**Background**

A contractor maintains switchgear rooms and valve stations. Its people now stand in front of equipment that can flash over or blow steam while they turn handles and fit parts. It wants a teleoperated two-armed robot torso on a wheeled lifting mast, guided by an operator in a safe room. It will put 30 a year into its own fleet.

**Goals**

- Hold 3 kg in each hand with the arms level, and reach at least 700 mm from the shoulder.
- Follow the operator's hands at 2 m/s, and let the operator feel contact.
- Bring the shoulders to any height from 900 to 2,300 mm.
- Grip objects up to 90 mm wide with 90 N a finger, and keep the grip without power.
- Work 3 hours on a charge, at 300 W on average, from 48 V.
- Hold arms and load still after a stop or a lost radio link.
- Stay on all its wheels when a hand 2,300 mm up is pushed sideways with 70 N.

**Constraints**

- It passes a doorway 900 mm wide and 2,100 mm high, and fits a lift car 1,500 mm deep.
- It weighs 170 kg at most, so that two people can push it over a door sill.
- The hands mount on an ISO 9409-1-50-4-M6 flange.
- The rooms are indoors and dusty. No lead or joint of the arms may catch on wiring, and 25 mm must stay open for a finger where an elbow folds (ISO 13854).
- Parts and labour should stay near €60,000 a unit.
- The maker is a small robot workshop. No tool made for a single part may cost more than €5,000, and two fitters do all assembly.

**Design reasoning**

## What the brief asks of the joints and the mast

The level arm with 3 kg sets the drives. I allow 4.0 kg for upper arm and elbow, 2.5 kg for the forearm and 1.7 kg for the gripper. With links of 290 and 260 mm and 242 mm from wrist to grip, reach is 792 mm. The shoulder then holds 9.81 × (3 × 0.79 + 1.7 × 0.66 + 2.5 × 0.44 + 4 × 0.2) ≈ 53 N m. The same sum gives 25 N m at the elbow and 9 N m at the wrist.

The whole torso with both loads is about 45 kg, or 440 N on the lift.

## Tall at work, low at the door

| Choice | Option | Outcome |
|---|---|---|
| Mast | One fixed column | The carriage ends 188 mm above the shoulders, so 2,300 mm needs a column near 2,500 mm. It fails the door. |
| | Two sections and a carriage | 2,020 mm lowered. Chosen. |
| Lifting | A motor and screw per stage | The second motor and its cable must travel. Loses on cost. |
| | One rope, one winch | Chosen. |
| Arm gearing | One planetary stage, 5.5:1 | The shoulder motor needs 53 / 5.5 = 9.6 N m; a 95 mm motor is rated 6. |
| | Strain-wave gear, 100:1 | The operator would feel rotor inertia times 10,000. |
| | Two planetary stages, 30.25:1 | Inertia times 915. Chosen. |
| Base | Driven wheels | More motors and drivers for a machine that stands still at work. |
| | Casters, the rear pair braked | Chosen. |

## One rope for two stages

The rope runs from the drum over the fixed section, under the moving section's foot, over its head, round the carriage pulley and up to an anchor. The carriage hangs in two falls and the moving section in one, so the carriage rises first. It travels 999 mm, meets the cap, and the same rope then lifts the moving section by 800 mm.

The gearmotor's 35 N m on an 80 mm rope circle give 35 / 0.04 = 875 N. After the pulleys' losses of 4% each, the carriage gets about 1,500 N against 440 N. The second stage weighs about 60 kg and needs 590 N of some 840 N.

Level arms tilt the carriage with about 2 × 53 + 45 × 9.81 × 0.175 = 183 N m. Its rollers stand 360 mm apart, so each of the four carries about 250 N.

Both sections are aluminium extrusions and weigh about 22 kg. In steel they would weigh 64 kg and take the machine from 134 to 176 kg.

## Three drive sizes for fourteen arm joints

| Axes | Need, N m | Rated / peak, N m | Motor torque at rating |
|---|---|---|---|
| Shoulder pitch and roll | 53 | 58 / 100 | 2.0 of 6 N m |
| Arm twist, elbow | 25 | 29 / 50 | 1.0 of 3 N m |
| Forearm twist, both wrist axes | 9 | 9.6 / 18 | 0.28 of 0.8 N m |

The gears pass on 94%. The sleeve shuts heat in, so I use only about a third of each motor's open-air rating.

Both stages share one ring gear. A crossed roller bearing carries each output in a single row of 8 mm, or 5 mm in the smallest size. Peak shoulder torque puts 100,000 / 13,900 = 7 N/mm² into the plain 97 × 93 mm upper arm tube. Even tripled at the lead hole, that is 22 N/mm², where 6061-T6 bears about 95 N/mm² in fatigue.

The tooth brakes sit on tolerance rings that slip before the gears suffer. At the shoulder the ring holds 2.8 × 30.25 = 85 N m, above the 53 N m needed and below the drive's peak of 100 N m.

The neck uses two bought servos of 2 N m.

## A wrist that fits its sleeve

Both wrist axes meet in one point, but two drives 64 mm across cannot. The deviation drive therefore stands 80 mm up the forearm and works through a rod on 45 mm cranks. At peak and 30° the rod carries 18 / (0.045 × cos 30°) = 460 N, which one small trunnion bearing of 6 × 15 × 5 mm must take; its make has to be chosen by static rating.

## A grip that stays shut

A flat motor turns a ball screw, whose nut swings both fingers. Of 1,000 N at the nut, each finger gets half on a 15 mm lever against a 75 mm link, so at least 500 × 15 / 75 = 100 N. A friction brake of 0.4 N m holds the 0.29 N m that the screw pushes back with. Sprung knuckles keep the pads parallel, and yield when work meets the links.

## Standing firm inside a door's width

A 70 N push at 2.3 m makes 161 N m. At their narrowest the rear wheels touch 203 mm from the centre line, and the weight resists with 134 × 9.81 × 0.203 = 267 N m. The controller holds the hands' side force to 200 N m over their height.

The front legs put the wheels at least 365 mm ahead of the shoulders. The held loads then tip forward with only 6 × 9.81 × 0.43 = 25 N m.

## What each family is made of

| Pieces | Material | Process and what it asks |
|---|---|---|
| Base tubes, deck, caster pads | Steel S235 | Saw, laser, bend, weld; square cuts, few bends |
| Mast sections, carriage | Aluminium 6063-T6 | Extrude, saw, drill; one section throughout |
| Housings, stator plates, cups | Aluminium 6061-T6 | Turn, then drill; steps round one axis |
| Planet carriers, rotor hubs | Aluminium 7075-T6 | Turn |
| Yokes, arm brackets, fingertips | Aluminium 7075-T6 | Mill from block; few set-ups |
| Suns, planets, first carriers | 16MnCr5 | Hob or broach, harden, grind |
| Ring gears | 42CrMo4 | Turn, shape right through with stock cutters |
| Thrust faces | Spring steel | Laser from hardened strip |
| Covers, pinch guards | PA12 | Sinter; a mould would break the €5,000 limit |
| Sleeves | Fabric | Cut and sew |

Motors, bearings, brakes, encoders, gearmotor, casters, case and battery are bought.

## Leads that follow every joint

Power and data each run through two energy chains in the mast, then under a cover on the carriage to a fused board in the chest. One lead per arm goes from driver to driver, with a loop at each joint. Every bush on the mast's route passes the plugs.

## Building and opening it

The fitters weld the base, bolt on the fixed section and struts, slide in the moving section and carriage from above, and reeve the rope. Each drive is built aside as a closed unit, and its leads plug in from behind. The arms grow outward from the shoulder. Each arm's sleeve, all but its hem, goes on after the gripper, with hook-and-loop tape that peels open for service.

## Check against the brief

| Target | Verdict |
|---|---|
| 3 kg level, each arm | Not shown yet. With the load centred between the finger pads: 53 of 58 N m at the shoulder, 9.0 of 9.6 N m at the wrist. That leaves under a tenth for masses I only allow for, so the first arm must be weighed and run warm in its sleeve |
| Reach 700 mm | Met: 792 mm |
| 2 m/s | Met with the arm stretched: 180°/s gives 2.2 m/s at 700 mm; missed close to the body: with the elbow folded to 120°, the hand moves along the forearm at only 3.14 × 0.29 × sin 120° = 0.8 m/s |
| Feel of contact | To be tested |
| Shoulders 900 to 2,300 mm | Met: 809 to 2,608 mm |
| Grip 90 mm, 90 N, held | Met: 100 mm, at least 100 N, braked |
| 3 h at 300 W, 48 V | Met only when new and run flat: 960 Wh for 900 Wh |
| Hold after stop or lost link | To be tested; all arm, grip and winch brakes close after 0.5 s |
| 70 N sideways | To be tested with one arm stretched out |
| Door 900 × 2,100 mm | Met: 849 mm at the casters' widest angle, 2,020 mm with the carriage 140 mm or more below its top |
| Lift car 1,500 mm | Met: about 1,340 mm at the worst caster positions, arms hanging |
| 170 kg | Met on estimate: 134 kg, perhaps 20 kg more, so the first one is weighed |
| ISO flange | Met: four M6 on a 50 mm circle, 31.5 mm pilot, 6 mm pin |
| Nothing to catch, 25 mm at the elbow | Met for the arms: sleeved, 30 mm between guards; the hands' finger linkages stay open, can catch a wire and need covers |
| Dusty rooms | Not shown: sleeves cover the arm drives outside the chest, but the fans of chest and case move unfiltered air. Both need filters, and the cooling must be worked out with them |
| 30 a year, two fitters | Not shown; the hours for one unit have to be added up |
| €60,000 | Not costed; three drive sizes, one winch and no moulds serve it |
| Tools under €5,000 | Not costed; the extrusion dies are the dearest |

These weak spots remain, some with a change to make:

- The torso hangs on one 3 mm rope without a fall catch. A switch senses slack rope, but nobody may stand below. Carriage and moving section each need a catch that grips the mast when the rope parts, proven by a loaded drop test.
- The carriage closes on its stops in the open, so the winch creeps there at 15 mm/s. A pressure-sensitive edge at each must halt it on a finger, yet let the carriage meet the cap; that has to be worked out.
- The legs leave the hands only about 300 mm of reach beyond the front wheels. The contractor must say whether its equipment lies within that; if not, the legs need a new layout.
- The battery has 6% to spare, which ageing will use up. It must grow to 30 Ah, about 5 kg heavier, and the case must find room: aged to 80% and drained to 20%, that leaves 1,440 × 0.8 × 0.8 = 920 Wh.
- Close to the body the shoulder is too slow. For 2 m/s it must turn 2.5 times as fast, and the elbow faster too, which would cost bigger drivers, leads and fuses, so I ask the contractor whether 0.8 m/s will do there.

The model below has none of this yet. Catches, edges, battery, finger covers and filters hold up its release, as do prices for parts, labour and dies; the hand speed and the reach beyond the wheels wait for the contractor's answer.

design.py (build123d, millimetres) builds the pieces and their assembly, and ends with product, the parts list, where each made piece names the folder of its shop programs. Part 1 of 7:

FILE: design.py
"""Teleoperated two-armed torso on a wheeled lifting mast."""

import math
from functools import cache
from types import SimpleNamespace

from build123d import *


# Threads and their holes
PITCH = {2: 0.4, 2.5: 0.45, 3: 0.5, 4: 0.7, 5: 0.8, 6: 1, 8: 1.25, 10: 1.5, 12: 1.75}
TAP_DRILL = {2: 1.6, 2.5: 2.05, 3: 2.5, 4: 3.3, 5: 4.2, 6: 5, 8: 6.8, 10: 8.5, 12: 10.2}
CLEAR = {2: 2.4, 2.5: 2.9, 3: 3.4, 4: 4.5, 5: 5.5, 6: 6.6, 8: 9, 10: 11, 12: 13.5}
HEAD = {2: 3.8, 2.5: 4.5, 3: 5.5, 4: 7, 5: 8.5, 6: 10, 8: 13, 10: 16, 12: 18}
COUNTERBORE = {2: 4.2, 3: 6, 4: 8, 5: 9.5, 6: 11}
SOCKET = {2: 1.5, 2.5: 2, 3: 2.5, 4: 3, 5: 4, 6: 5, 8: 6, 10: 8, 12: 10}
LEAD_IN, EDGE_BREAK = 0.4, 0.3  # cut edges are tumbled, or broken so far in the program
PILOT_PLAY, REGISTER_PLAY, BEARING_TIGHT = 0.04, 0.08, 0.02
BOND_GAP, WASHER_T, DOWEL_PLAY = 0.06, 1.6, 0.02

# Base
TUBE_W, TUBE_H, TUBE_WALL, TUBE_R = 90, 70, 4, 6
FRAME_TOP = 182
FRAME_MID = FRAME_TOP - TUBE_H / 2
LEG_X, LEG_FRONT, CROSS_FRONT = 330, -438, 132
CROSS_BACK = CROSS_FRONT + TUBE_W
END_PLATE_T, GUSSET_T, LEG_SCREW = 6, 4, (-20, -390)
LEG_PLUG_AT, LEG_PLUG_D, LEG_PLUG_HEAD, LEG_PLUG_TIGHT = (-30, CROSS_FRONT), 12, (16, 1.5), 0.08
RIVET_NUT_D, RIVET_NUT_L, RIVET_NUT_THREAD = 9, 14, 8  # M6
RAIL_W, RAIL_H, RAIL_WALL, RAIL_R = 50, 40, 3, 5
NOSE_LENGTH, NOSE_SCREWS = 156, (-25, 75)
REAR_X, REAR_END = 233, 656
PAD_W, PAD_FRONT, PAD_BACK, PAD_T = 108, -67, 101, 8
CASTER_HOLES = [(x, y) for x in (-40, 40) for y in (-52.5, 52.5)]  # 105 x 80 caster plate
CASTER_PLATE_T = 4
FRONT_CASTER = SimpleNamespace(name="Front", x=LEG_X, y=-545, wheel=125, tread=50, height=146, trail=30, pedal=0)
REAR_CASTER = SimpleNamespace(name="Rear", x=REAR_X, y=580, wheel=100, tread=40, height=124, trail=30, pedal=120)  # the pedal stands clear behind the rail
MAST_PAD_W, MAST_PAD_T, FOOT_PLATE_W, FOOT_PLATE_T = 216, 10, 184, 8
MAST_BOLTS = [(x, z) for x in (-81, 81) for z in (-24, 24)]
MAST_PAD_SCREWS = [(x, z) for x in (-102, 102) for z in (-26, 26)]
FOOT_SCREWS = [(x, z) for x in (-65, 65) for z in (-12, 30, 110)]

# Deck, case and handle rail
DECK_W, DECK_T = 492, 4
DECK_TOP = FRAME_TOP + DECK_T
CASE_W, CASE_D, CASE_Y, CASE_WALL = 476, 350, 417, 8
CASE_RIBS, CASE_RIB_H, LID_H, CASE_GROOVE = 4, 55.5, 58, 4
CASE_H = CASE_RIBS * CASE_RIB_H
STRAP_X, STRAP_W, STRAP_T = 128, 15, 1.5
DECK_SCREWS = (-130, 180, 222)
DECK_WINDOW, DECK_RIB = (150, 130, 15), 30  # under the case
DECK_TAB_X, DECK_TAB_W, DECK_TAB_H = 223, 24, 56
HANDLE_D, HANDLE_WALL, HANDLE_X, HANDLE_Y, HANDLE_H, HANDLE_R = 18, 2, 231, 618, 336, 30
TRAY_W, TRAY_D, TRAY_T = 450, 326, 5
TRAY_SCREWS = [(x, y) for x in (-190, 190) for y in (-5, 152)]
UNIT_EAR, UNIT_EAR_T = 12, 4
UNITS = {  # length, width, height and places on the tray
    "Battery": ((260, 170, 165), [(0, 76)]),
    "Computer": ((150, 105, 60), [(-125, -102)]),
    "Ethernet switch": ((90, 28, 70), [(-155, -30)]),
    "Radio": ((90, 28, 60), [(-35, -30)]),
    "Safety relay": ((100, 23, 110), [(90, -30)]),
    "Contactor": ((45, 45, 60), [(5, -127), (5, -72)]),
    "Converter 24 V": ((60, 45, 25), [(90, -127)]),
    "Converter 12 V": ((60, 45, 28), [(90, -72)]),
    "Main fuse": ((50, 25, 30), [(180, -137)]),
    "Winch driver": ((60, 55, 30), [(180, -77)]),
    "Brake chopper": ((45, 110, 35), [(184, 74)]),
    "Fuse block": ((45, 70, 35), [(-184, 74)]),
}
STOP_BUTTON_AT, ANTENNA_AT, ISOLATOR_AT = (0, 120), (40, -20), (-20, 40)
GLAND_D, GLAND_X, GLAND_Z, VENT_X, CASE_FAN, CHARGE_X, PANEL_T = 25, 18, 194, 185, 50, 70, 5

# Mast: a fixed section whose cheeks embrace a moving one, and a carriage in front
MAST_FOOT, FIXED_TOP, MAST_TOP = 88, 1595, 2020
FIXED_HALF, CHEEK_T, FIXED_BACK = 71, 6, 114
MOVING_HALF, MOVING_WALL, LIP_T, LIP_X, WEB_BACK = 62, 4, 5, 42, 50
RIB_HALF, RIB_FRONT = 20, 17
# The profiles are extruded to EN 12020-2. Shims of 0.5 to 1.5 under the axles set the side play of each lot.
ROLLER_D, ROLLER_W, ROLLER_SHIM, TRACK_PLAY = 40, 16.5, 1, 0.6
FRONT_FIN_X, REAR_FIN_X, FIN_T, REAR_LIP_Y = 40, 41, 6, 68
FRONT_TRACK_Y = LIP_T + (ROLLER_D + TRACK_PLAY) / 2
REAR_TRACK_Y = REAR_LIP_Y + (ROLLER_D + TRACK_PLAY) / 2
WEB_FRONT = LIP_T + ROLLER_D + TRACK_PLAY
FIXED_WEB = REAR_LIP_Y + ROLLER_D + TRACK_PLAY
FIXED_TRACK_X = REAR_FIN_X + 18
MAST_ROLLERS, CARRIAGE_ROLLERS = (140, 680), (1175, 1535)
FRONT_FIN_TIP, REAR_FIN_TIP, FRONT_FIN_FOOT = FRONT_TRACK_Y + 10, REAR_TRACK_Y + 14, CARRIAGE_ROLLERS[0] - 13
AXLE_D, AXLE_L, AXLE_THREAD, PULLEY_THREAD, END_PLAY = 12, 10, 12, 16, 0.2
PULLEY_BUSH, NUT_BAR, FERRULE, DRUM_FERRULE, ROPE_CORE = (14, 8), (30, 24), (7, 12), (8, 5), 2.8
MAST_TRAVEL, STOP_H, STOP_W, STOP_T = 800, 30, 40, 15
STOP_Z = (MAST_ROLLERS[0] - (ROLLER_D + STOP_H) / 2, MAST_ROLLERS[1] + MAST_TRAVEL + (ROLLER_D + STOP_H) / 2)
ROPE_D, PULLEY_R, HEAD_PULLEY_R = 3, 25, 40
ROPE_FRONT, ROPE_BACK = AXLE_L / 2, WEB_BACK + AXLE_L / 2
FOOT_PULLEY_Z, TOP_PULLEY_Z, FIXED_PULLEY_Z, CARRIAGE_PULLEY_Z = 150, 1988, 1548, 1350  # the cap keeps the rope on the top pulley
KEEPER_GAP, KEEPER_R, KEEPER_HALF, KEEPER_SCREWS = 1, 42, 32, [(-6, 35), (6, 35)]
CAP_T, CAP_FRONT_H, CAP_SIDE_H, CAP_DEPTH = 3, 24, 46, 102
FIXED_WINDOW = (PULLEY_R, FIXED_TOP, 2 * HEAD_PULLEY_R + 16, 14)  # for a pulley: x, top, length and width
MOVING_WINDOW = (-RIB_HALF - 6.5, MAST_TOP - CAP_T, 2 * PULLEY_R + 15, 13)
CAP_SCREWS = [(y, MAST_TOP - 18) for y in (14, 38)]
TAB_W, ANCHOR_Z, ANCHOR_SCREWS = 22, 1970, (0, 13)
ANCHOR_TOP, ANCHOR_ARM = MAST_TOP - CAP_FRONT_H + 8, 7
CARRIAGE_FOOT, CARRIAGE_TOP, CARRIAGE_HALF, CARRIAGE_FRONT, CARRIAGE_T = 1120, 1590, 53, -10, 6
STOP_PLATE_FOOT, STOP_PLATE_TOP, TRIM_T = 302, 527, 3
STOP_PLATE_HALF, STOP_PLATE_HOLE, STOP_PLATE_HOLE_DROP, STOP_PLATE_RIB, STOP_PLATE_HEAD = MOVING_HALF + 2, 33, 27, 22, (25, 50)
STOP_PLATE_T, CHANNEL_DEPTH, STOP_PLATE_POCKET = 12, 2.5, (76, 130, 8, 6.5)
STOP_PLATE_SCREWS = [(x, z) for x in (-51, 51) for z in (40, 185)]  # from behind the lips
WEAR_TAB_Z, CARRIAGE_TAB_Z, GUARD_SCREW_DROP = (320, 118), 1140, 28
LIFT_DOWN, LIFT_UP = STOP_PLATE_TOP - CARRIAGE_FOOT, MAST_TOP - CAP_FRONT_H - CARRIAGE_TOP
# The power and the data harness each run in two energy chains. Every bush on their way passes an XT60 or a 10-way Micro-Fit plug.
FIXED_CABLE_Z, MOVING_CABLE_Z, RIB_CABLE_Z, CHEST_CABLE_Z = 730, 950, 905, 1410
CABLE_HOLE, HARNESS_HOLE, CHEST_CABLE_X, RIB_CABLE_Y = 30, 24, 21, (RIB_FRONT + MOVING_WALL + WEB_FRONT) / 2
CORE_D, SLEEVED_D, CHAIN_W, CHAIN_H, CHAIN_WALL, BRACKET_L, BRACKET_SCREWS = 2.7, 7, 20, 8, 2, 28, (-6, 6)
FRONT_CHAIN_X, REAR_CHAIN_X, FRONT_LOOP_Z, REAR_LOOP_Z = 31, (7, -15), 615, 250  # the rear pair passes beside the head pulley
FIXED_BRACKET_Z, MOVING_BRACKET_Z, CARRIAGE_BRACKET_Z = 680, 855, CARRIAGE_FOOT + 2 + BRACKET_L / 2
CHAIN_BLOCK, CHAIN_BLOCK_X, CHAIN_BLOCK_SCREWS = (32, 30, 20), sum(REAR_CHAIN_X) / 2, (-8, 8)
CHAIN_BAR, CHAIN_BAR_SCREWS = (78, 25, 6), (-11, 11)
STEP_HALF, LANE_FLOOR, LANE_H, LANE_WALL, LANE_SPAN, LANE_SCREWS = 18, -6, 3.2, 1.5, (1205, 1440), (1225, 1285, 1433)
LANE_X = (STEP_HALF + FRONT_FIN_X - FIN_T) / 2
FLAG, FLAG_Z, FLAG_SCREWS, SENSOR_GAP, SENSOR_L = (20, 30, 12), 730, (-8, 8), 1.8, 30
SENSOR_X, SENSOR_Z = FIN_T - REAR_FIN_X + FLAG[2] / 2, (FLAG_Z, FLAG_Z + MAST_TRAVEL)
SLACK_SWITCH_Z, SLACK_LEAD_Z, SLACK_SCREWS = 1370, 1355, [(-10, 50), (10, 50)]  # EN 50047
STOP_BOX, STOP_BOX_AT, STOP_BOX_SCREW = (40, 80, 50), (-42, 1290), 47
CARRIAGE_HOLE_AT = (30, 1205)
LIP_GROOVES = (46, 56.5)

# Struts: upper and lower pins as (x, z), in the plane y
LONG_STRUT = SimpleNamespace(name="Long", top=(82, 701), foot=(327, 219), y=82, d=24, wall=5, neck=36, cheek=16)
SHORT_STRUT = SimpleNamespace(name="Short", top=(108, 404), foot=(229, 199), y=166, d=20, wall=3, neck=36, cheek=10)
EYE_D, EYE_T, EYE_FLAT, EYE_LENGTH, EYE_TIGHT, CLEVIS_T, CLEVIS_GAP = 16, 8, 34, 60, 0.05, 28, 8.5
LUG_BASE, LUG_BASE_T, LUG_W, LUG_CHEEK_T, LUG_SCREW_Y = 56, 6, 36, 8, 21
STRUT_BRACKET_W, STRUT_BRACKET_H, SIDE_BOLT_Y = 19, 44, 103
BRACE_W, BRACE_H, BRACE_EAR_T = 54, 48, 6
UPRIGHT_X, UPRIGHT_W, UPRIGHT_D, UPRIGHT_SCREW_X = 96, 12, 25, 16

# Winch between the side plates
SIDE_FOOT, SIDE_TOP, SIDE_FRONT, SIDE_BACK, SIDE_T, SIDE_GAP = 767, 1223, 45, 262, 6, 4
SIDE_X = FIXED_HALF + SIDE_GAP
SIDE_BOLTS, DOUBLER_TOP = (783, 1159), 947
SIDE_SLOT, SIDE_SLOT_PITCH, SIDE_SLOTS, SIDE_SLOTS_AT = (140, 8), 16, 7, (-5, 175)  # too narrow for a finger
LEDGE_Z, LEDGE_W, LEDGE_D = 1205, 35, 150
WINCH_Y, WINCH_Z, WINCH_SHAFT_D, WINCH_SHAFT_HALF, WINCH_HEX, WINCH_HEX_L = 190, 855, 20, 119, 17, 22
FLANGE_BOLT, FLANGE_T = 35.5, 8
WINCH_BEARING, WINCH_JOURNAL, WINCH_BORE = (20, 32, 7), 20.01, 20.03  # k5 and H8
DRUM_D, DRUM_FLANGE_D, DRUM_W, KEY, KEY_LENGTH = 77, 105, 72, 6, 125
ROPE_SLOT, ROPE_TAIL_R = 4, DRUM_D / 2 + 2.5
KEYWAY, HUB_KEYWAY = 3.5, WINCH_SHAFT_D / 2 + 2.8  # DIN 6885
GEARBOX_SCREWS = [(y, z) for y in (-34, 34) for z in (-34, 34)]
GUARD_T, GUARD_FLANGE, GUARD_GAP, GUARD_SCREW_X = 2, 21, 5, (FIXED_HALF + FIXED_TRACK_X) / 2
WINCH_GUARD = SimpleNamespace(half=SIDE_X - 0.5, foot=775, top=1118, back=SIDE_BACK - 2, tab=19, cables=(-52, -26, 11))
ROPE_GUARD = SimpleNamespace(left=-19.5, right=FIXED_HALF - GUARD_FLANGE, foot=WINCH_GUARD.top + 0.5, top=1608, back=158)
WINCH_GUARD_SCREWS = [(s * GUARD_SCREW_X, z) for s in (-1, 1) for z in (WINCH_GUARD.foot - 11, WINCH_GUARD.top + 11)]
ROPE_GUARD_SCREWS = [(GUARD_SCREW_X, z) for z in (1180, 1380, 1580)]

# Carriage adapter and chest
TORSO_BOLT_X, TORSO_BOLT_Z = 92.5, (1349, 1584)
TORSO_MID = sum(TORSO_BOLT_Z) / 2
ADAPTER_T, ADAPTER_HALF, NOTCH_HALF, CHEST_FLOOR = 8, 125, 54, 1376
ADAPTER_SCREWS = [(x, z) for x in (-46, 46) for z in (1395, 1465, 1535)]
BLOCK_IN, BLOCK_OUT, BLOCK_H, BLOCK_D, BLOCK_SCREW = -16.5, 37.5, 40, 30, (22, 12)
CORNER_T, CORNER_H, CORNER_SCREW_X = 4, 42, -31
CHEST_BACK = CARRIAGE_FRONT - 2 * ADAPTER_T
CHEST_FRONT, FRONT_PLATE_T = -212, 6
NECK_DECK_Z, NECK_DECK_T, NECK_DECK_HALF, NECK_DECK_SCREW_X = 1511, 10, 45, 30
KNOB_X, KNOB_Y, KNOB_D, STEM_X, STEM_D, STEM_L = 192, -200, 32, 152, 14, 26
KNOB_STUD = 40
SHOULDER = (195, -150, 1402)
SHOULDER_TILT = 20
SHOULDER_PLATE_SPAN, SHOULDER_PLATE_SCREWS = (-58, 70), (-38, 38)
COLLAR_D, COLLAR_BORE, COLLAR_H, COLLAR_SCREW = 162, 119, 22, 48
CABLE_R, LEAD_HOLE = 70, 16  # the arm's lead passes the shoulder plate here, with its plug on
PITCH_LOOP = [  # its slack behind the roll drive, which it pays out as the arm swings back and winds it round the yoke
    (8, -60, 55), (-6, -58, 50), (-12, -56, 37), (-6, -54, 24), (8, -53, 19), (26, -53, 19), (40, -54, 12), (44, -55, -2), (32, -59, -17), (12, -67, -16), (0, -70, 0)]
HOOD_RIM = [(54, 1360), (89, 1366), (130, 1455), (157, 1499), (159, 1517), (139, 1537)]
HOOD_FACE = [(50, 1378), (81, 1380), (116, 1455), (133, 1490), (134, 1505), (118, 1524)]
HOOD_RIM_Y, HOOD_FACE_Y, HOOD_WALL, HOOD_BOSS = -232, -246, 3, 11
HOOD_TOP = HOOD_RIM[-1][1]
INSET = [(72, 1403), (110, 1478), (99, 1508), (77, 1514)]
HOOD_SCREWS = [(s * x, z) for s in (-1, 1) for x, z in ((86, 1382), (148, 1508))]
HOOD_VENT = (137, 1528)
HOOD_TOP_SCREWS = [(x, -50) for x in (-30, 30)]
BELLY_SCREWS = [(70, CHEST_FRONT - FRONT_PLATE_T / 2), (40, CHEST_BACK + ADAPTER_T / 2)]
BELLY_T, FAN_AT, CHEST_FAN, FAN_T, SPEAKER_AT = 3, (-55, -72), 40, 10, (55, -72)
FAN_SCREW = 0.4 * CHEST_FAN
HUB_BOARD, HUB_BOARD_Z, HUB_STANDOFF = (130, 64), 1466, 8
HUB_BOARD_HOLES = [(x, y) for x in (-60, 0, 60) for y in (-27, 27)]
HUB_SOCKETS = {"power": (17, -24), "data": (-17, -24), "fan": (-40, -24), "speaker": (40, -24), "left": (40, 24), "right": (-40, 24), "neck": (-17, 24)}

# Neck and head, about the pitch axis
NECK_Y, NECK_PITCH_Z = -150, 1620
SERVO_D, SERVO_L, SERVO_HORN, SERVO_CASE_PCD, SERVO_HORN_PCD = 50, 40, 2, 40, 16
NECK_YOKE_T, NECK_YOKE_W, NECK_YOKE_R, HEAD_WEB_T = 5, 22, 9, 8
HEAD_W, HEAD_H, HEAD_R, HEAD_UP, HEAD_FRONT, HEAD_SEAM, HEAD_BACK, HEAD_WALL = 228, 143, 42, 59, -65, -50, 70, 2.5
FACE_RIM, FACE_SUNK, HEAD_TAPER = 11, 4, 5
EYE_X, EYE_W, EYE_H, EYE_BAND, EYE_DEPTH = 37.5, 48, 78, 10.5, 7
HEAD_SCREWS = [(x, HEAD_UP + z) for x in (-78, 78) for z in (-34, 34)]
CAMERA_BAR_Y, CAMERA_BAR_SCREW_X, CAMERA_SCREW = -42, 72, 14
GAITER_FOOT, GAITER_TOP, GAITER_LAP = 71, 48, 4
GAITER_H = NECK_PITCH_Z + HEAD_UP - HEAD_H / 2 - HOOD_TOP
GAITER_RIBS = [(67, 13), (68, 22), (64, 27), (52, 32), (56, 38), (52, 43), (60, 48), (62, 52), (60, 56), (54, 59), (55, 63)]

# Arms
UPPER_ARM, FOREARM = 290, 260
POSE = (-59, 2, -40, -10, 16, 6, 13)
ARM_AXES = [("shoulder pitch", -180, 60), ("shoulder roll", 0, 150), ("arm twist", -120, 120), ("elbow", -120, 20),
            ("forearm twist", -120, 120), ("wrist deviation", -30, 30), ("wrist flexion", -70, 70)]
SHOULDER_FACE, ELBOW_FACE, DEVIATION_FACE, FLEXION_FACE = 35, 26, 39, 22  # drives' mounting faces from the arm's axis
YOKE_FOOT, SHOULDER_FOOT, ELBOW_FOOT, HAND_FOOT = (56.5, 66.5), (59, 69), (49, 56), (49, 57)
UPPER_TUBE = SimpleNamespace(d=97, bore=93, start=SHOULDER_FOOT[1], end=188, plug=10, screw=4, screws=6, guard=144)
FORE_TUBE = SimpleNamespace(d=71, bore=67, start=ELBOW_FOOT[1], end=136, plug=11, screw=4, screws=4, guard=116)
# The pinch guards flare away from the elbow, so that at its full bend 30 mm stay between them; ISO 13854 asks 25 for a finger.
GUARD_REACH, GUARD_R, GUARD_W, GUARD_HUB_T, GUARD_HOLES = 29, 72, 20, 3, 8
UPPER_GUARD_AT, FORE_GUARD_AT = UPPER_TUBE.guard - GUARD_REACH, FORE_TUBE.guard + GUARD_REACH
KEY_PIN, YOKE_NECK, YOKE_RIB = (5, 8), 22, 6
FORK_T, FORK_SCREWS, ROD_LENGTH, CRANK_R, ROD_PIN_D, ROD_PIN_L = 10, (-13, 0, 13), 80, 45, 6, 8
FORK_Z, FORK_OPENING = FOREARM - FORE_TUBE.end - FORK_T / 2, 44
STOP_PIN_D, STOP_SLEEVE, TWIST_PIN_L, STOP_SCREW = 5, (7, 6), 16, 4  # padded stops, a few degrees past the ranges
FLEXION_STOP, DEVIATION_STOP, FLEXION_CLOCK, DEVIATION_CLOCK = 128, 67.5, -45, -22.5  # angles round the drives
EAR_IN, EAR_OUT, EAR_H, TRUNNION = 32.5, 38, 16, (6, 15, 5)
FLANGE_D, FLANGE_PCD, FLANGE_PILOT, FLANGE_DOWEL = 63, 50, 31.5, 5.99  # ISO 9409-1-50-4-M6

# Joint drives: outer-rotor motor, brake and two planetary stages in one ring gear, which pass on 94% of the torque
# Shut in under the sleeve, a motor is run at a third of its open-air rating. The level arm with 3 kg loses 15, 11 and 6 W in shoulder, elbow and wrist.
BACKLASH, SPLINE_ADDENDUM = 0.04, 0.25
ROTOR_BEARING, ROTOR_STEP_D, MAGNET, THIN_RING_TIGHT = (12, 21, 7), 14, (6, 2.5), 0.01
SUN_SHANK_L, SUN_PILOT_L = 18, 8
RING_PIN_D, SLEEVE_WALL, PIN_TIGHT, NEEDLE_TIGHT = 3, 2, 0.02, 0.012  # drawn cups sit in N6 bores and run on h6 pins
THRUST_T, THRUST_PLAY, PLANET_BOSS, SUN_GAP, SPIGOT, RECESS = 0.5, 0.1, 0.3, 0.3, 1.5, 1.5
CLAMP_GAP, SLEEVE_BAND = 0.2, 0.02  # between gear housing and stator plate, and on the clamp sleeve's end faces
BRAKE_SEAT, BRAKE_DISC, SLIP_RING = 9, 1.6, (15.5, 10)
CASE_ANGLES = (45, 135, 225, 310)  # one screw is out of step, so that plate and cup go on one way only
CAPACITOR_X, CAPACITOR_ROOM = 11.4, 10
BOARD_D, BOARD_T, BOARD_SCREW_R, BOARD_ROOM, BOARD_PAD_T, CUP_FLOOR = 48, 1.6, 20.5, 4.2, 0.5, 3
PLUG_WINDOW, PLUG_SLOT, SOCKET_Y, EDGE_SOCKET_Y, PLUG_H = 32, (21, 68, 4.5), 6.6, 22, 17.6
BRAKE_SOCKET_X, ENCODER_SOCKET_X = 4, -6.5
FLEX_T, WINDING_LEAD_T, BRAKE_LEAD_T, FLEX_GROOVE, LEAD_NOTCH = 0.3, 1.3, 0.7, (5, 1), (14, 6)
READ_HEAD_W, ENCODER_H = 14, 6


def motor_size(**sizes):
    """A motor's sizes, with the levels that follow from them: z = 0 is the face of its stator plate, and the rotor lies below."""
    d = SimpleNamespace(**sizes)
    d.rim = -SPIGOT - d.flange
    d.core = d.rim - d.neck - d.end_turn
    d.disc = d.core - d.stack - d.end_turn - 0.6
    d.board = d.disc - d.disc_t - BOARD_ROOM - BOARD_T
    d.floor = d.board - BOARD_PAD_T
    d.brake_z = -BRAKE_SEAT - d.brake_l
    return d


def drive_size(**sizes):
    """A motor with its gearing, whose levels count from the drive's mounting face; the output points up."""
    d = motor_size(face=0, **sizes)
    d.spigot = d.bearing[1]
    d.link_z = d.plate + 1
    d.bearing_z = -d.lip - d.bearing[2]
    d.carrier_z = d.bearing_z - d.flange
    d.planet_z = d.carrier_z - THRUST_T - THRUST_PLAY - d.needle[2]
    d.first_carrier_z = d.planet_z - THRUST_PLAY - d.first_carrier
    d.first_planet_z = d.first_carrier_z - THRUST_PLAY - d.bush[2]
    d.ring_z = d.first_planet_z - THRUST_PLAY
    d.motor_z = d.ring_z - THRUST_T
    d.back_z = d.motor_z + d.floor - CUP_FLOOR
    d.orbit = d.module * (d.sun_teeth + d.planet_teeth) / 2
    d.thrust_d = math.ceil(2 * d.orbit + boss_d(d.needle))
    d.ring_teeth = d.sun_teeth + 2 * d.planet_teeth
    d.stage = 1 + d.ring_teeth / d.sun_teeth
    return d


def boss_d(bearing):
    """The raised hub round a planet's bearing, on which the planet takes its end thrust."""
    return bearing[1] + 3


LARGE = drive_size(name="Shoulder", d=110, bearing=(70, 86, 8), lip=2, lip_bore=80, flange=3, module=0.7, sun_teeth=24, planet_teeth=42, needle=(8, 12, 10), bush=(5, 7, 5),
                   first_carrier=3, sun_bore=8, shank=7, collar=14, sun_tight=0.04, tight=0.08, gap_d=86, stack=24, neck=1, end_turn=2, stator_bore=62, rotor_d=95, disc_t=2.5,
                   cup_bore=97, brake_d=56, brake_bore=24, brake_l=21, brake_pcd=40, brake_lead=25.5, lead_holes=(4, 2),
                   plate=10, register=84, hub=62, mount=(5, 100, 8), out=(6, 46, 6), case=(3, 102), pin=35, dowel=(5, 12), ring_pin=(14, 2), rated=58, peak=100, speed=180)
MEDIUM = drive_size(name="Elbow", d=90, bearing=(50, 66, 8), lip=2, lip_bore=62, flange=2.5, module=0.5, sun_teeth=24, planet_teeth=42, needle=(6, 10, 9), bush=(4, 5.5, 4),
                    first_carrier=2, sun_bore=6, shank=5, collar=10, sun_tight=0.03, tight=0.07, gap_d=68, stack=20, neck=1, end_turn=2, stator_bore=48, rotor_d=75, disc_t=2.5,
                    cup_bore=77, brake_d=43, brake_bore=24, brake_l=17, brake_pcd=32, brake_lead=19, lead_holes=(4, 2),
                    plate=8, register=66, hub=46, mount=(4, 78, 8), out=(5, 34, 6), case=(3, 82), pin=32, dowel=(4, 10), ring_pin=(14, 2), rated=29, peak=50, speed=225)
SMALL = drive_size(name="Wrist", d=64, bearing=(35, 46, 5), lip=1.5, lip_bore=43, flange=2, module=0.4, sun_teeth=18, planet_teeth=36, needle=(4, 8, 8), bush=(4, 5.5, 4),
                   first_carrier=2, sun_bore=3, shank=4, collar=6, sun_tight=0.02, tight=0.05, gap_d=47, stack=16, neck=1, end_turn=1.5, stator_bore=32, rotor_d=52.6, disc_t=2,
                   cup_bore=54, brake_d=28, brake_bore=18, brake_l=12, brake_pcd=0, brake_lead=12.5, lead_holes=(2, 1.5),
                   plate=6, register=48, hub=30, mount=(3, 56, 8), out=(3, 22, 6), case=(2, 58.5), pin=25, dowel=(3, 8), ring_pin=(10, 1.5), rated=9.6, peak=18, speed=300)
GRIP = motor_size(name="Grip", d=80, spigot=44, face=-END_PLAY, flange=3, gap_d=60, stack=6, neck=9, end_turn=1.5, stator_bore=46, rotor_d=66, disc_t=2,
                  brake_d=40, brake_bore=24, brake_l=12, brake_pcd=32, brake_lead=17.5, lead_holes=(4, 2), case=(3, 73))
UPPER_LEAD_Z = round(MEDIUM.back_z) - 19

# Gripper: z runs from the wrist's centre along the tool; pivots are (x, z) from the rear pivots' line
BODY_D, BODY_BORE, BASE_T, BASE_RIM, PALM_Z, PIVOT_Z = 98, 92, 8, 7, 100, 115
GRIP_MOTOR_Z = HAND_FOOT[1] + BASE_T - GRIP.floor
FENCE_R, FENCE_T, FENCE_H, BASE_SLOT = 34, 1.5, 14, (80, 6)  # keeps the leads' slack off the rotor
# Each finger is a five-bar of palm, driven crank, coupler, tip and link. A spring folds the knuckle against its stop, so that the pads close in parallel.
# Work that meets the links, or the tips behind their pads, opens the knuckle, and the tips curl round it.
OUTER_PIVOT, INNER_PIVOT, KNUCKLE, LINK = (39, 0), (26, 18), (30, 12), (40, 63)
HEEL = (OUTER_PIVOT[0] - INNER_PIVOT[0], OUTER_PIVOT[1] - INNER_PIVOT[1])
LINK_L, LINK_W, LINK_ARCH, LINK_HUB_R, FINGER_FILLET = math.hypot(*LINK), 14, 8, 8.5, 6.5
COUPLER_W, COUPLER_BOW = 15, 5
FINGER_HALF, TONGUE_HALF, SIDE_PLAY, LINK_T, PIVOT_R, PALM_IN, PALM_T = 17, 10, 0.3, 4, 7, 21.5, 6
CRANK_OUT = FINGER_HALF + SIDE_PLAY + LINK_T
KNUCKLE_SWING, KNUCKLE_PIN_R, KNUCKLE_STOP, STOP_SLOT_W, POST_D = 30, 13, (4, 50), 5, 10
SPRING_WIRE, SPRING_R, SPRING_COILS, SPRING_PITCH, SPRING_LEG, SPRING_PRELOAD = 1.5, 6.25, 5, 5, 13, 45
TIP_IN, TIP_LENGTH, TIP_W, TIP_HALF, TIP_TAPER, TIP_LUG_R, PIN_D, PIN_SEAT = 26, 55, 10, 9, 16, 8, 8, 2
PALM_LUG_X, PALM_LUG_Y, PALM_LUG_W = 5, 27, 20
NUT_PIN_X, NUT_Z, NUT_BACK, NUT_SEAT, NUT_FRONT, BALL_NUT, SCREW_D, SCREW_LEAD = 24, 1.5, -7, -4.5, 4.5, (14, 17), 8, 2
NUT_DOWEL, NUT_DOWEL_IN = (3, 10), 1.5
BARREL_R, BARREL_FRONT, BARREL_HALF, BARREL_BOSS_R = 12.5, 28, 15, 8
BARREL_FLOOR, BARREL_SCREW, BARREL_SCREW_AT = 24, (4, 8), 8.5
PALM_HOLES = {3: [(0, NUT_Z + BARREL_SCREW_AT), (-16, 24), (16, 24)], 2: [(0, 24)]}
FORK_PIN, FORK_ROLLER, LEVER_L, LEVER_SLOT = (4, 40), (7, 4.1), 20, 11
SCREW_L, SCREW_END, SCREW_WASHER, LIP_NIP = 35, (5, 12), (5.3, 15, 1.2), 0.03
TIP_PAD, TIP_PAD_AT, TIP_PAD_T, TIP_POCKET = (13, 15, 3.5), 46, 1.5, 1.2
GRIP_OPEN, GRIP_POINT = 100, PIVOT_Z + INNER_PIVOT[1] + LINK[1] + TIP_PAD_AT
CUFF_BACK, CUFF_STEP, CUFF_MID, CUFF_FRONT, CUFF_D, CUFF_FRONT_D, CUFF_RIB_W = 48, 60, 66, 76, 148, 138, 8

# Sleeves. Lengths run along the arm from the shoulder's centre; the hem's run outward along the first axis.
CLOTH, SLEEVE_R, UPPER_SEAM, FORE_SEAM, WRIST_AT = 1, 72, 112, 438, UPPER_ARM + FOREARM  # three lengths sewn together
HEM_AT, HEM_W, HEM_LAP, GATHERS, GATHER_H, GATHER_R = -58, 27, 5, 24, 4, 10
ARMHOLE_R, ARMPIT_R = COLLAR_D / 2 + 3.5, 60
SHOULDER_HOOPS = [  # from the armhole down: x and y under the arm, x and y over the shoulder, and the height between
    (ARMHOLE_R, -30.5, -84, -18, 84), (86, -30, -77, 12, 78), (88, -30, -58, 50, 76), (91, -30, -24, 70, 75), (96, -30, 12, 80, 73), (106, -30, 44, 91, 70)]
SHOULDER_GIRTHS = [(99, GUARD_R), (115, GUARD_R), (131, GUARD_R), (140, 65), (170, 64), (200, 64)]  # length and radius under the folds
ELBOW_GIRTHS = [(84, GUARD_R + CLOTH), (130, GUARD_R + CLOTH), (160, 67), (235, 66), (265, 72), (315, 72), (340, 68), (400, 68), (420, GUARD_R + CLOTH), (464, GUARD_R + CLOTH)]
WRIST_GIRTHS = [(372, 62), (400, 65), (424, GUARD_R), (448, GUARD_R), (480, 71), (505, 71), (535, 68), (592, CUFF_D / 2 - CLOTH), (632, CUFF_D / 2 - CLOTH)]
HOOP_PITCH, HOOP_POINTS, JOINT_EASE, FOLD_W, FOLD_R, FOLD_FADE = 4, 41, 30, 10, 4, 14
FOLDS = [  # each crest by length, angle from the middle of the panel, and height
    [(-5, -30, 3), (-2, 0, 8), (-8, 22, 4), (-20, 40, 0)],
    [(45, -50, 6), (66, -30, 10), (90, -5, 5)],
    [(22, -30, 4), (44, 0, 8), (64, 35, 9), (52, 90, 5)],
    [(66, -30, 8), (92, -60, 6)],
    [(90, -5, 5), (64, 35, 8)],
    [(124, 20, 6), (168, -8, 11), (146, -50, 8), (128, -90, 3)],
    [(124, 20, 6), (178, 52, 9), (160, 90, 5)],
    [(168, -8, 11), (218, 22, 13), (222, 55, 13), (200, 90, 11)],
    [(186, 2, 11), (228, -50, 12), (250, -90, 8)],
    [(325, -90, 11), (350, -28, 14), (315, 3, 13), (268, 34, 7)],
    [(315, 3, 12), (318, 45, 12), (290, 90, 4)],
    [(350, -22, 11), (380, 46, 14), (345, 90, 13)],
    [(376, -30, 10), (398, -62, 11), (378, -90, 8)],
    [(376, -30, 9), (422, -4, 8), (396, 38, 11)],
    [(456, -50, 6), (462, -8, 9), (482, 36, 9), (456, 90, 5)],
    [(462, -90, 8), (504, -36, 10), (562, -10, 9), (570, -48, 8), (545, -90, 9)],
    [(472, 16, 9), (511, -28, 9)],
    [(486, 2, 9), (568, 43, 7), (560, 90, 1)],
    [(482, 36, 9), (515, 90, 4)],
    [(556, 30, 5), (588, -6, 6), (570, -48, 6)],
]

X, Y, Z = Vector(1, 0, 0), Vector(0, 1, 0), Vector(0, 0, 1)
FLOOR = (Align.CENTER, Align.CENTER, Align.MIN)


# Features that many pieces share

def sin(degrees):
    return math.sin(math.radians(degrees))


def cos(degrees):
    return math.cos(math.radians(degrees))


def heading(x, y):
    return math.degrees(math.atan2(y, x))


def polar(r, angle):
    return Vector(r * cos(angle), r * sin(angle))


def at(x, y, z, out=Z):
    """A spot on a face; its z points out of the material."""
    return Plane((x, y, z), x_dir=Y if abs(out.X) > 0.99 else X, z_dir=out).location


def circle(pcd, count, z=0, start=0, out=Z):
    return [at(pcd / 2 * cos(start + 360 * k / count), pcd / 2 * sin(start + 360 * k / count), z, out) for k in range(count)]


def radial(d, count, z, start=0):
    return [Rot(0, 0, start + 360 * k / count) * at(d / 2, 0, z, X) for k in range(count)]


def front(y):
    """The plane (x, z) at that y; its normal points to -y."""
    return Plane.XZ.offset(-y)


def outline(points):
    """A face through (x, y) or (x, y, corner radius)."""
    if sum(a[0] * b[1] - b[0] * a[1] for a, b in zip(points, [*points[1:], points[0]])) < 0:
        points = points[::-1]
    face = Face(Wire.make_polygon([p[:2] for p in points]))
    for radius in sorted({p[2] for p in points if len(p) > 2}):
        corners = [Vector(p[:2]) for p in points if p[2:] == (radius,)]
        face = face.fillet_2d(radius, [v for v in face.vertices() if any((Vector(v) - c).length < 1e-6 for c in corners)])
    return face


def both_sides(half):
    return [*half, *[(-p[0], *p[1:]) for p in reversed(half)]]


def lobes(*rounds):
    """The face that a band round these circles (x, y, radius), taken anticlockwise, encloses."""
    ways = [math.degrees(math.atan2(b[1] - a[1], b[0] - a[0]) - math.acos((a[2] - b[2]) / math.dist(a[:2], b[:2])))
            for a, b in zip(rounds, [*rounds[1:], rounds[0]])]
    on = lambda c, angle: (c[0] + c[2] * cos(angle), c[1] + c[2] * sin(angle))
    edges = []
    for k, c in enumerate(rounds):
        edges.append(Edge.make_three_point_arc(on(c, ways[k - 1]), on(c, ways[k - 1] + (ways[k] - ways[k - 1]) % 360 / 2), on(c, ways[k])))
        edges.append(Edge.make_line(on(c, ways[k]), on(rounds[(k + 1) % len(rounds)], ways[k])))
    return Face(Wire(edges))


def half_section(points):
    """A face through (radius, z) to revolve about Z; a third number chamfers that corner."""
    corners = []
    for k, p in enumerate(points):
        here = Vector(p[:2])
        beside = (points[k - 1], points[(k + 1) % len(points)])
        corners += [here + (Vector(q[:2]) - here).normalized() * p[2] for q in beside] if len(p) > 2 else [here]
    return Face(Wire.make_polygon([(c.X, 0, c.Y) for c in corners]))


def cut_round(spots, points):
    tool = Solid.revolve(half_section(points), 360, Axis.Z)
    add([spot * tool for spot in spots], mode=Mode.SUBTRACT)


def drill(spots, d, depth):
    cut_round(spots, [(0, 0), (d / 2, 0), (d / 2, -depth), (0, -depth)])


def tap(spots, size, depth):
    """A blind thread, with its tap drill three pitches deeper."""
    r, deep = TAP_DRILL[size] / 2, depth + 3 * PITCH[size]
    cut_round(spots, [(0, 0), (size / 2, 0), (size / 2, -depth), (r, -depth), (r, -deep), (0, -deep - r * cos(59) / sin(59))])


def pin_seat(spots, d, depth):
    """A blind reamed hole; the pin stops where the reamer did."""
    r = d / 2 - 0.1
    cut_round(spots, [(0, 0), (d / 2, 0), (d / 2, -depth), (r, -depth), (r, -depth - 1), (0, -depth - 1 - r * cos(59) / sin(59))])


def counterbore(spots, size, sunk, depth):
    r, wide = CLEAR[size] / 2, COUNTERBORE[size] / 2
    cut_round(spots, [(0, 0), (wide, 0), (wide, -sunk), (r, -sunk), (r, -depth), (0, -depth)])


def countersink(spots, size, depth):
    r, wide = CLEAR[size] / 2, 1.12 * size
    cut_round(spots, [(0, 0), (wide, 0), (r, r - wide), (r, -depth), (0, -depth)])


def ring(bore, d, length):
    with BuildPart() as part:
        with BuildSketch():
            Circle(d / 2)
            Circle(bore / 2, mode=Mode.SUBTRACT)
        extrude(amount=length)
    return part.part


def turned(points):
    with BuildPart() as part:
        revolve(half_section(points), Axis.Z)
    return part.part


def box_section(w, h, wall, r):
    with BuildSketch() as section:
        RectangleRounded(w, h, r)
        RectangleRounded(w - 2 * wall, h - 2 * wall, r - wall, mode=Mode.SUBTRACT)
    return section.sketch


def angle_section(a, b, t, r):
    """Sheet bent square: legs a along x and b along y from the outer corner, either sign; inner radius r."""
    u, v = math.copysign(t, a), math.copysign(t, b)
    return outline([(0, 0, r + t), (a, 0), (a, v), (u, v, r), (u, b), (0, b)])


# Standard parts

def screw(kind, size, length):
    r, lead = size / 2, 0.6 * PITCH[size]
    head = {"Cap": [(r, 0), (HEAD[size] / 2, 0), (HEAD[size] / 2, size, 0.08 * size), (0, size)],
            "Button": [(r, 0), (0.875 * size, 0), (0.875 * size, 0.55 * size), (0, 0.55 * size)] if size > 5 else
                      [(r, 0), (0.95 * size, 0), (0.95 * size, 0.55 * size), (0, 0.55 * size)],
            "Countersunk": [(r, -0.62 * size), (1.12 * size, 0), (0, 0)]}[kind]
    with BuildPart() as part:
        revolve(half_section([(0, -length), (r, -length, lead), *head]), Axis.Z)
        if kind == "Button":
            fillet(part.edges().filter_by(GeomType.CIRCLE).sort_by(Axis.Z)[-1], 0.45 * size)
        with BuildSketch(Plane.XY.offset(head[-1][1])):
            RegularPolygon(SOCKET[size] / 2 * (1 if kind == "Cap" else 0.8), 6, major_radius=False)
        extrude(amount=-0.4 * size, mode=Mode.SUBTRACT)
    return part.part


def set_screw(size, length):
    with BuildPart() as part:
        revolve(half_section([(0, -length), (size / 2, -length, PITCH[size]), (size / 2, 0, LEAD_IN), (0, 0)]), Axis.Z)
        with BuildSketch():
            RegularPolygon(size / 4, 6, major_radius=False)
        extrude(amount=-0.6 * size, mode=Mode.SUBTRACT)
    return part.part


def tapping_screw(length):
    with BuildPart() as part:
        revolve(half_section([(0, -length), (0.3, -length), (1.45, 2.3 - length), (1.45, 0), (2.75, 0), (2.75, 2.4, 0.9), (0, 2.4)]), Axis.Z)
        with BuildSketch(Plane.XY.offset(2.4)):
            Rectangle(3, 0.7)
            Rectangle(0.7, 3)
        extrude(amount=-1.3, mode=Mode.SUBTRACT)
    return part.part


def nut(size, flats, height):
    with BuildPart() as part:
        with BuildSketch():
            RegularPolygon(flats / 2, 6, major_radius=False, rotation=30)
            Circle(size / 2, mode=Mode.SUBTRACT)
        extrude(amount=height)
    return part.part


def make_lock_nut_m8():
    with BuildPart() as part:
        add(nut(8, 13, 6.8))
        revolve(half_section([(4, 6.8), (6.1, 6.8), (5.2, 9.2), (4, 9.2)]), Axis.Z)
    return part.part


def make_rivet_nut():  # its flush head and the bulge behind the wall are left off
    r, plain = RIVET_NUT_D / 2, RIVET_NUT_THREAD - RIVET_NUT_L
    return turned([(3.5, 0), (r, 0), (r, -RIVET_NUT_L, 0.5), (3, -RIVET_NUT_L), (3, plain), (3.5, plain)])


def rubber_bush(d, length):
    return ring(d - 3, d - BOND_GAP, length)


def split_bush(length):
    """Opens at its slit to go round a lead that is already in place."""
    with BuildPart() as part:
        add(ring(8, LEAD_HOLE - BOND_GAP, length))
        Box(0.3, LEAD_HOLE, length, align=(Align.CENTER, Align.MIN, Align.MIN), mode=Mode.SUBTRACT)
    return part.part


def dowel(d, length):
    return turned([(0, 0), (d / 2, 0, 0.1 * d), (d / 2, length, 0.1 * d), (0, length)])


def inner_ring(bore, d, width):
    return ring(bore, bore + (d - bore) / 3, width)


def outer_ring(bore, d, width):
    """The outer ring with its rolling elements and lip seals."""
    seal, land = bore / 2 + (d - bore) / 6 + 0.05, d / 2 - (d - bore) / 6
    return turned([(seal, 0.3), (land, 0.3), (land, 0), (d / 2, 0), (d / 2, width), (land, width), (land, width - 0.3), (seal, width - 0.3)])


# Base

def make_cross_tube():
    half, y = LEG_X - TUBE_W / 2, SHORT_STRUT.y - CROSS_FRONT - TUBE_W / 2
    with BuildPart() as part:
        extrude(Plane.YZ * box_section(TUBE_W, TUBE_H, TUBE_WALL, TUBE_R), half, both=True)
        drill([at(s * SHORT_STRUT.foot[0], y + k * LUG_SCREW_Y, TUBE_H / 2) for s in (-1, 1) for k in (-1, 1)], RIVET_NUT_D, TUBE_WALL)
        drill([at(s * UPRIGHT_X + k * UPRIGHT_SCREW_X, y, TUBE_H / 2) for s in (-1, 1) for k in (-1, 1)], RIVET_NUT_D, TUBE_WALL)
    return part.part


def make_leg():
    """Drilled on top and below, so that one piece serves both sides; the lower holes drain it."""
    with BuildPart() as part:
        extrude(Plane.XZ * box_section(TUBE_W, TUBE_H, TUBE_WALL, TUBE_R), CROSS_BACK - LEG_FRONT)
        drill([at(LONG_STRUT.foot[0] - LEG_X, LONG_STRUT.y - CROSS_BACK + k * LUG_SCREW_Y, s * TUBE_H / 2, Z * s)
               for s in (-1, 1) for k in (-1, 1)], RIVET_NUT_D, TUBE_WALL)
        for (x, y), d in ((LEG_SCREW, 4), (LEG_PLUG_AT, LEG_PLUG_D)):
            drill([at(x, y - CROSS_BACK, s * TUBE_H / 2, Z * s) for s in (-1, 1)], d, TUBE_WALL)
    return part.part


def make_leg_end_plate():
    with BuildPart() as part:
        with BuildSketch():
            RectangleRounded(TUBE_W, TUBE_H, TUBE_R)
        extrude(amount=END_PLATE_T)
    return part.part


def make_caster_pad():
    with BuildPart() as part:
        extrude(outline(both_sides([(PAD_W / 2, PAD_FRONT, 6), (PAD_W / 2, PAD_BACK, 6)])), PAD_T)
        drill([at(x, y, PAD_T) for x, y in CASTER_HOLES], CLEAR[8], PAD_T)
        countersink([at(0, y, 0, -Z) for y in NOSE_SCREWS], 6, PAD_T)
    return part.part


def make_rear_caster_pad():
    with BuildPart() as part:
        with BuildSketch():
            RectangleRounded(PAD_W, -2 * PAD_FRONT, 6)
        extrude(amount=PAD_T)
        drill([at(x, y, PAD_T) for x, y in CASTER_HOLES], CLEAR[8], PAD_T)
    return part.part


def make_leg_nose():
    with BuildPart() as part:
        extrude(Plane.XZ * box_section(RAIL_W, RAIL_H, RAIL_WALL, RAIL_R), NOSE_LENGTH)
        drill([at(0, y - PAD_BACK + 1, -RAIL_H / 2, -Z) for y in NOSE_SCREWS], RIVET_NUT_D, RAIL_WALL)
    return part.part

def make_tube_plug():
    with BuildPart() as part:
        with BuildSketch():
            RectangleRounded(RAIL_W - 4, RAIL_H - 2, RAIL_R)
        extrude(amount=4)
        fillet(part.edges().group_by(Axis.Z)[-1], 2)
        drill([at(0, 0, 4)], 9, 0.4)
        with BuildSketch():
            RectangleRounded(RAIL_W - 2 * RAIL_WALL, RAIL_H - 2 * RAIL_WALL, RAIL_R - RAIL_WALL)
            Rectangle(RAIL_W - 11, RAIL_H - 11, mode=Mode.SUBTRACT)
        extrude(amount=-12)
    return part.part


def make_blanking_plug():
    r, (head, high) = (LEG_PLUG_D + LEG_PLUG_TIGHT) / 2, LEG_PLUG_HEAD
    return turned([(0, -TUBE_WALL - 2), (r, -TUBE_WALL - 2, 1), (r, 0), (head / 2, 0), (head / 2, high, 0.8), (0, high)])


def make_rear_rail():
    with BuildPart() as part:
        extrude(Plane.XZ * box_section(RAIL_H, RAIL_W, RAIL_WALL, RAIL_R), REAR_END - CROSS_BACK)
        drill([at(0, CASE_Y + y - REAR_END, RAIL_W / 2) for y in DECK_SCREWS], RIVET_NUT_D, RAIL_WALL)
    return part.part


def make_mast_pad():
    with BuildPart() as part:
        with BuildSketch():
            RectangleRounded(MAST_PAD_W, TUBE_H - 2, 4)
        extrude(amount=MAST_PAD_T)
        drill([at(x, z, MAST_PAD_T) for x, z in MAST_BOLTS], 8, MAST_PAD_T)
        drill([at(x, z, MAST_PAD_T) for x, z in MAST_PAD_SCREWS], 4, MAST_PAD_T)
    return part.part


def make_mast_foot_plate():
    half = FOOT_PLATE_W / 2
    with BuildPart() as part:
        extrude(outline(both_sides([(half, -39, 6), (half, 35, 6), (FIXED_HALF + 2, 35, 4), (FIXED_HALF + 2, 122, 6)])), FOOT_PLATE_T)
        drill([at(x, z, FOOT_PLATE_T) for x, z in MAST_BOLTS], CLEAR[8], FOOT_PLATE_T)
        countersink([at(x, z, 0, -Z) for x, z in FOOT_SCREWS], 6, FOOT_PLATE_T)
    return part.part


def caster_plate():
    with BuildPart() as part:
        with BuildSketch():
            RectangleRounded(102, 130, 10)
        extrude(amount=-CASTER_PLATE_T)
        revolve(half_section([(0, 0), (34, 0), (34, -13, 3), (0, -13)]), Axis.Z)
        drill([at(x, y, 0) for x, y in CASTER_HOLES], CLEAR[8], CASTER_PLATE_T)
    return part.part


def caster_fork(c):
    axle, inside = c.wheel / 2 - c.height, c.tread / 2 + 3
    with BuildPart() as part:
        legs = [(inside + 4, -19, 3), (inside + 4, axle + 35), (inside, axle + 15), (inside, axle - 14), (inside + 5, axle - 14),
                (inside + 5, axle + 14), (inside + 10, axle + 34), (inside + 10, -13.1, 6)]
        extrude(Plane.XZ * outline(both_sides(legs)), 70, both=True)
        extrude(Plane.YZ * lobes((c.trail, axle, 13), (34, -15, 8), (-30, -15, 8)), 60, both=True, mode=Mode.INTERSECT)
        with BuildSketch(Plane.YZ):
            with Locations((c.trail, axle)):
                Circle(6)
        extrude(amount=inside + 5, both=True)
        for s in (-1, 1):
            with BuildSketch(Plane.YZ.offset(s * (inside + 5))):
                with Locations((c.trail, axle)):
                    RegularPolygon(9.5, 6)
            extrude(amount=s * 8)
        revolve(half_section([(0, -19), (4, -19), (4, -23, 2), (0, -23)]), Axis.Z)  # the king pin's rivet head
        if c.pedal:
            extrude(Plane.YZ * outline([(36, -18), (c.pedal, -22), (c.pedal, -18), (36, -14)]), 16, both=True)
    return part.part


def caster_wheel(c):
    r, half = c.wheel / 2, c.tread / 2
    ribs = [p for k in (-2, -1, 0, 1, 2) for p in ((r, k * half / 3.5 - 0.8), (r - 1, k * half / 3.5), (r, k * half / 3.5 + 0.8))]
    side = [(6.05, half + 2.8), (14, half + 2.8), (16, half - 8), (r - 24, half - 8), (r - 20, half), (r, half)]
    with BuildPart() as part:
        revolve(half_section([*[(a, -b) for a, b in side], *ribs, *side[::-1]]), Axis.Z)
        fillet([e for e in part.edges().filter_by(GeomType.CIRCLE) if e.radius > r - 0.1 and abs(e.arc_center.Z) > half - 0.1], 7)
    return part.part


# Struts and their brackets

def strut_span(s):
    return math.dist(s.top, s.foot)


def eye_seat(s):
    return EYE_LENGTH - s.neck + 3


def strut_tube(s):
    length, seat = round(strut_span(s) - 2 * s.neck), eye_seat(s)
    with BuildPart() as part:
        with BuildSketch():
            Circle(s.d / 2)
            Circle(s.d / 2 - s.wall, mode=Mode.SUBTRACT)
        extrude(amount=length / 2, both=True)
        cut_round([at(0, 0, k * length / 2, Z * k) for k in (-1, 1)], [(0, 0), (EYE_D / 2 + LEAD_IN, 0), (EYE_D / 2, -LEAD_IN), (EYE_D / 2, -seat), (0, -seat)])
    return part.part


def strut_eye():
    r = (EYE_D + EYE_TIGHT) / 2
    with BuildPart() as part:
        revolve(half_section([(0, -8), (r, -8, 4), (r, EYE_LENGTH, 1), (0, EYE_LENGTH)]), Axis.Z)
        with Locations(*[(0, s * (EYE_T + EYE_D) / 2, EYE_FLAT) for s in (-1, 1)]):
            Box(2 * EYE_D, EYE_D, 2 * EYE_FLAT, align=(Align.CENTER, Align.CENTER, Align.MAX), mode=Mode.SUBTRACT)
        drill([at(0, EYE_T / 2, 0, Y)], 8.2, EYE_T)
    return part.part


def make_lug_base():
    with BuildPart() as part:
        with BuildSketch():
            RectangleRounded(LUG_BASE, LUG_BASE + 4, 4)
        extrude(amount=LUG_BASE_T)
        drill([at(0, k * LUG_SCREW_Y, LUG_BASE_T) for k in (-1, 1)], CLEAR[6], LUG_BASE_T)
    return part.part


def lug_cheek(s):
    pin = s.foot[1] - FRAME_TOP - LUG_BASE_T
    with BuildPart() as part:
        extrude(outline(both_sides([(LUG_W / 2, -pin), (LUG_W / 2, s.cheek, 6)])), LUG_CHEEK_T)
        drill([at(0, 0, LUG_CHEEK_T)], 8.4, LUG_CHEEK_T)
    return part.part


def clevis_holes(x, z):
    """The cross bolt passes the front cheek and screws into the rear one."""
    drill([at(x, -CLEVIS_T / 2, z, -Y)], 8.2, CLEVIS_T / 2)
    drill([at(x, 0, z, -Y)], 8, CLEVIS_T / 2 + 2.3)


def make_strut_bracket():
    x, bolt = FIXED_HALF - LONG_STRUT.top[0], SIDE_BOLT_Y - LONG_STRUT.y
    with BuildPart() as part:
        with BuildSketch(Plane.YZ.offset(x)):
            with Locations(((bolt + 10 - CLEVIS_T / 2) / 2, 0)):
                RectangleRounded(bolt + 10 + CLEVIS_T / 2, STRUT_BRACKET_H, 5)
        extrude(amount=STRUT_BRACKET_W)
        with Locations((x + 2, 0, 0)):
            Box(30, CLEVIS_GAP, 60, align=(Align.MIN, Align.CENTER, Align.CENTER), mode=Mode.SUBTRACT)
        clevis_holes(0, 0)
        drill([at(0, 0, 0, -Y)], TAP_DRILL[8], bolt)
        drill([at(x + STRUT_BRACKET_W, bolt, 0, X)], CLEAR[8], STRUT_BRACKET_W)
    return part.part


def brace_screws():
    """On the bracket's outer end, top and underside."""
    y = (CLEVIS_T + CLEVIS_GAP) / 4
    return [at(FIXED_HALF - SHORT_STRUT.top[0] + BRACE_W, y, 0, X), *[at(0, -y, up * BRACE_H / 2, Z * up) for up in (-1, 1)]]


def make_brace_bracket():
    x, bolt, high = FIXED_HALF - SHORT_STRUT.top[0], SIDE_BOLT_Y - SHORT_STRUT.y, BRACE_H
    half, gap, end = CLEVIS_T / 2, CLEVIS_GAP / 2, x + BRACE_W
    with BuildPart() as part:
        extrude(outline([(x, bolt - 11), (x + BRACE_EAR_T, bolt - 11), (x + BRACE_EAR_T, -half, 5), (end, -half, 4), (end, -gap), (-22, -gap, 4.2),
                         (-22, gap, 4.2), (end, gap), (end, half), (x, half)]), high / 2, both=True)
        clevis_holes(0, 0)
        drill([at(x + BRACE_EAR_T, bolt, 0, X)], CLEAR[8], BRACE_EAR_T)
        tap(brace_screws(), 5, 8)
    return part.part


def make_upright():
    with BuildPart() as part:
        Box(UPRIGHT_W, UPRIGHT_D, SHORT_STRUT.top[1] - BRACE_H / 2 - FRAME_TOP - LUG_BASE_T, align=FLOOR)
    return part.part


def make_upright_foot():
    with BuildPart() as part:
        with BuildSketch():
            RectangleRounded(50, 50, 4)
        extrude(amount=LUG_BASE_T)
        drill([at(k * UPRIGHT_SCREW_X, 0, LUG_BASE_T) for k in (-1, 1)], CLEAR[6], LUG_BASE_T)
    return part.part
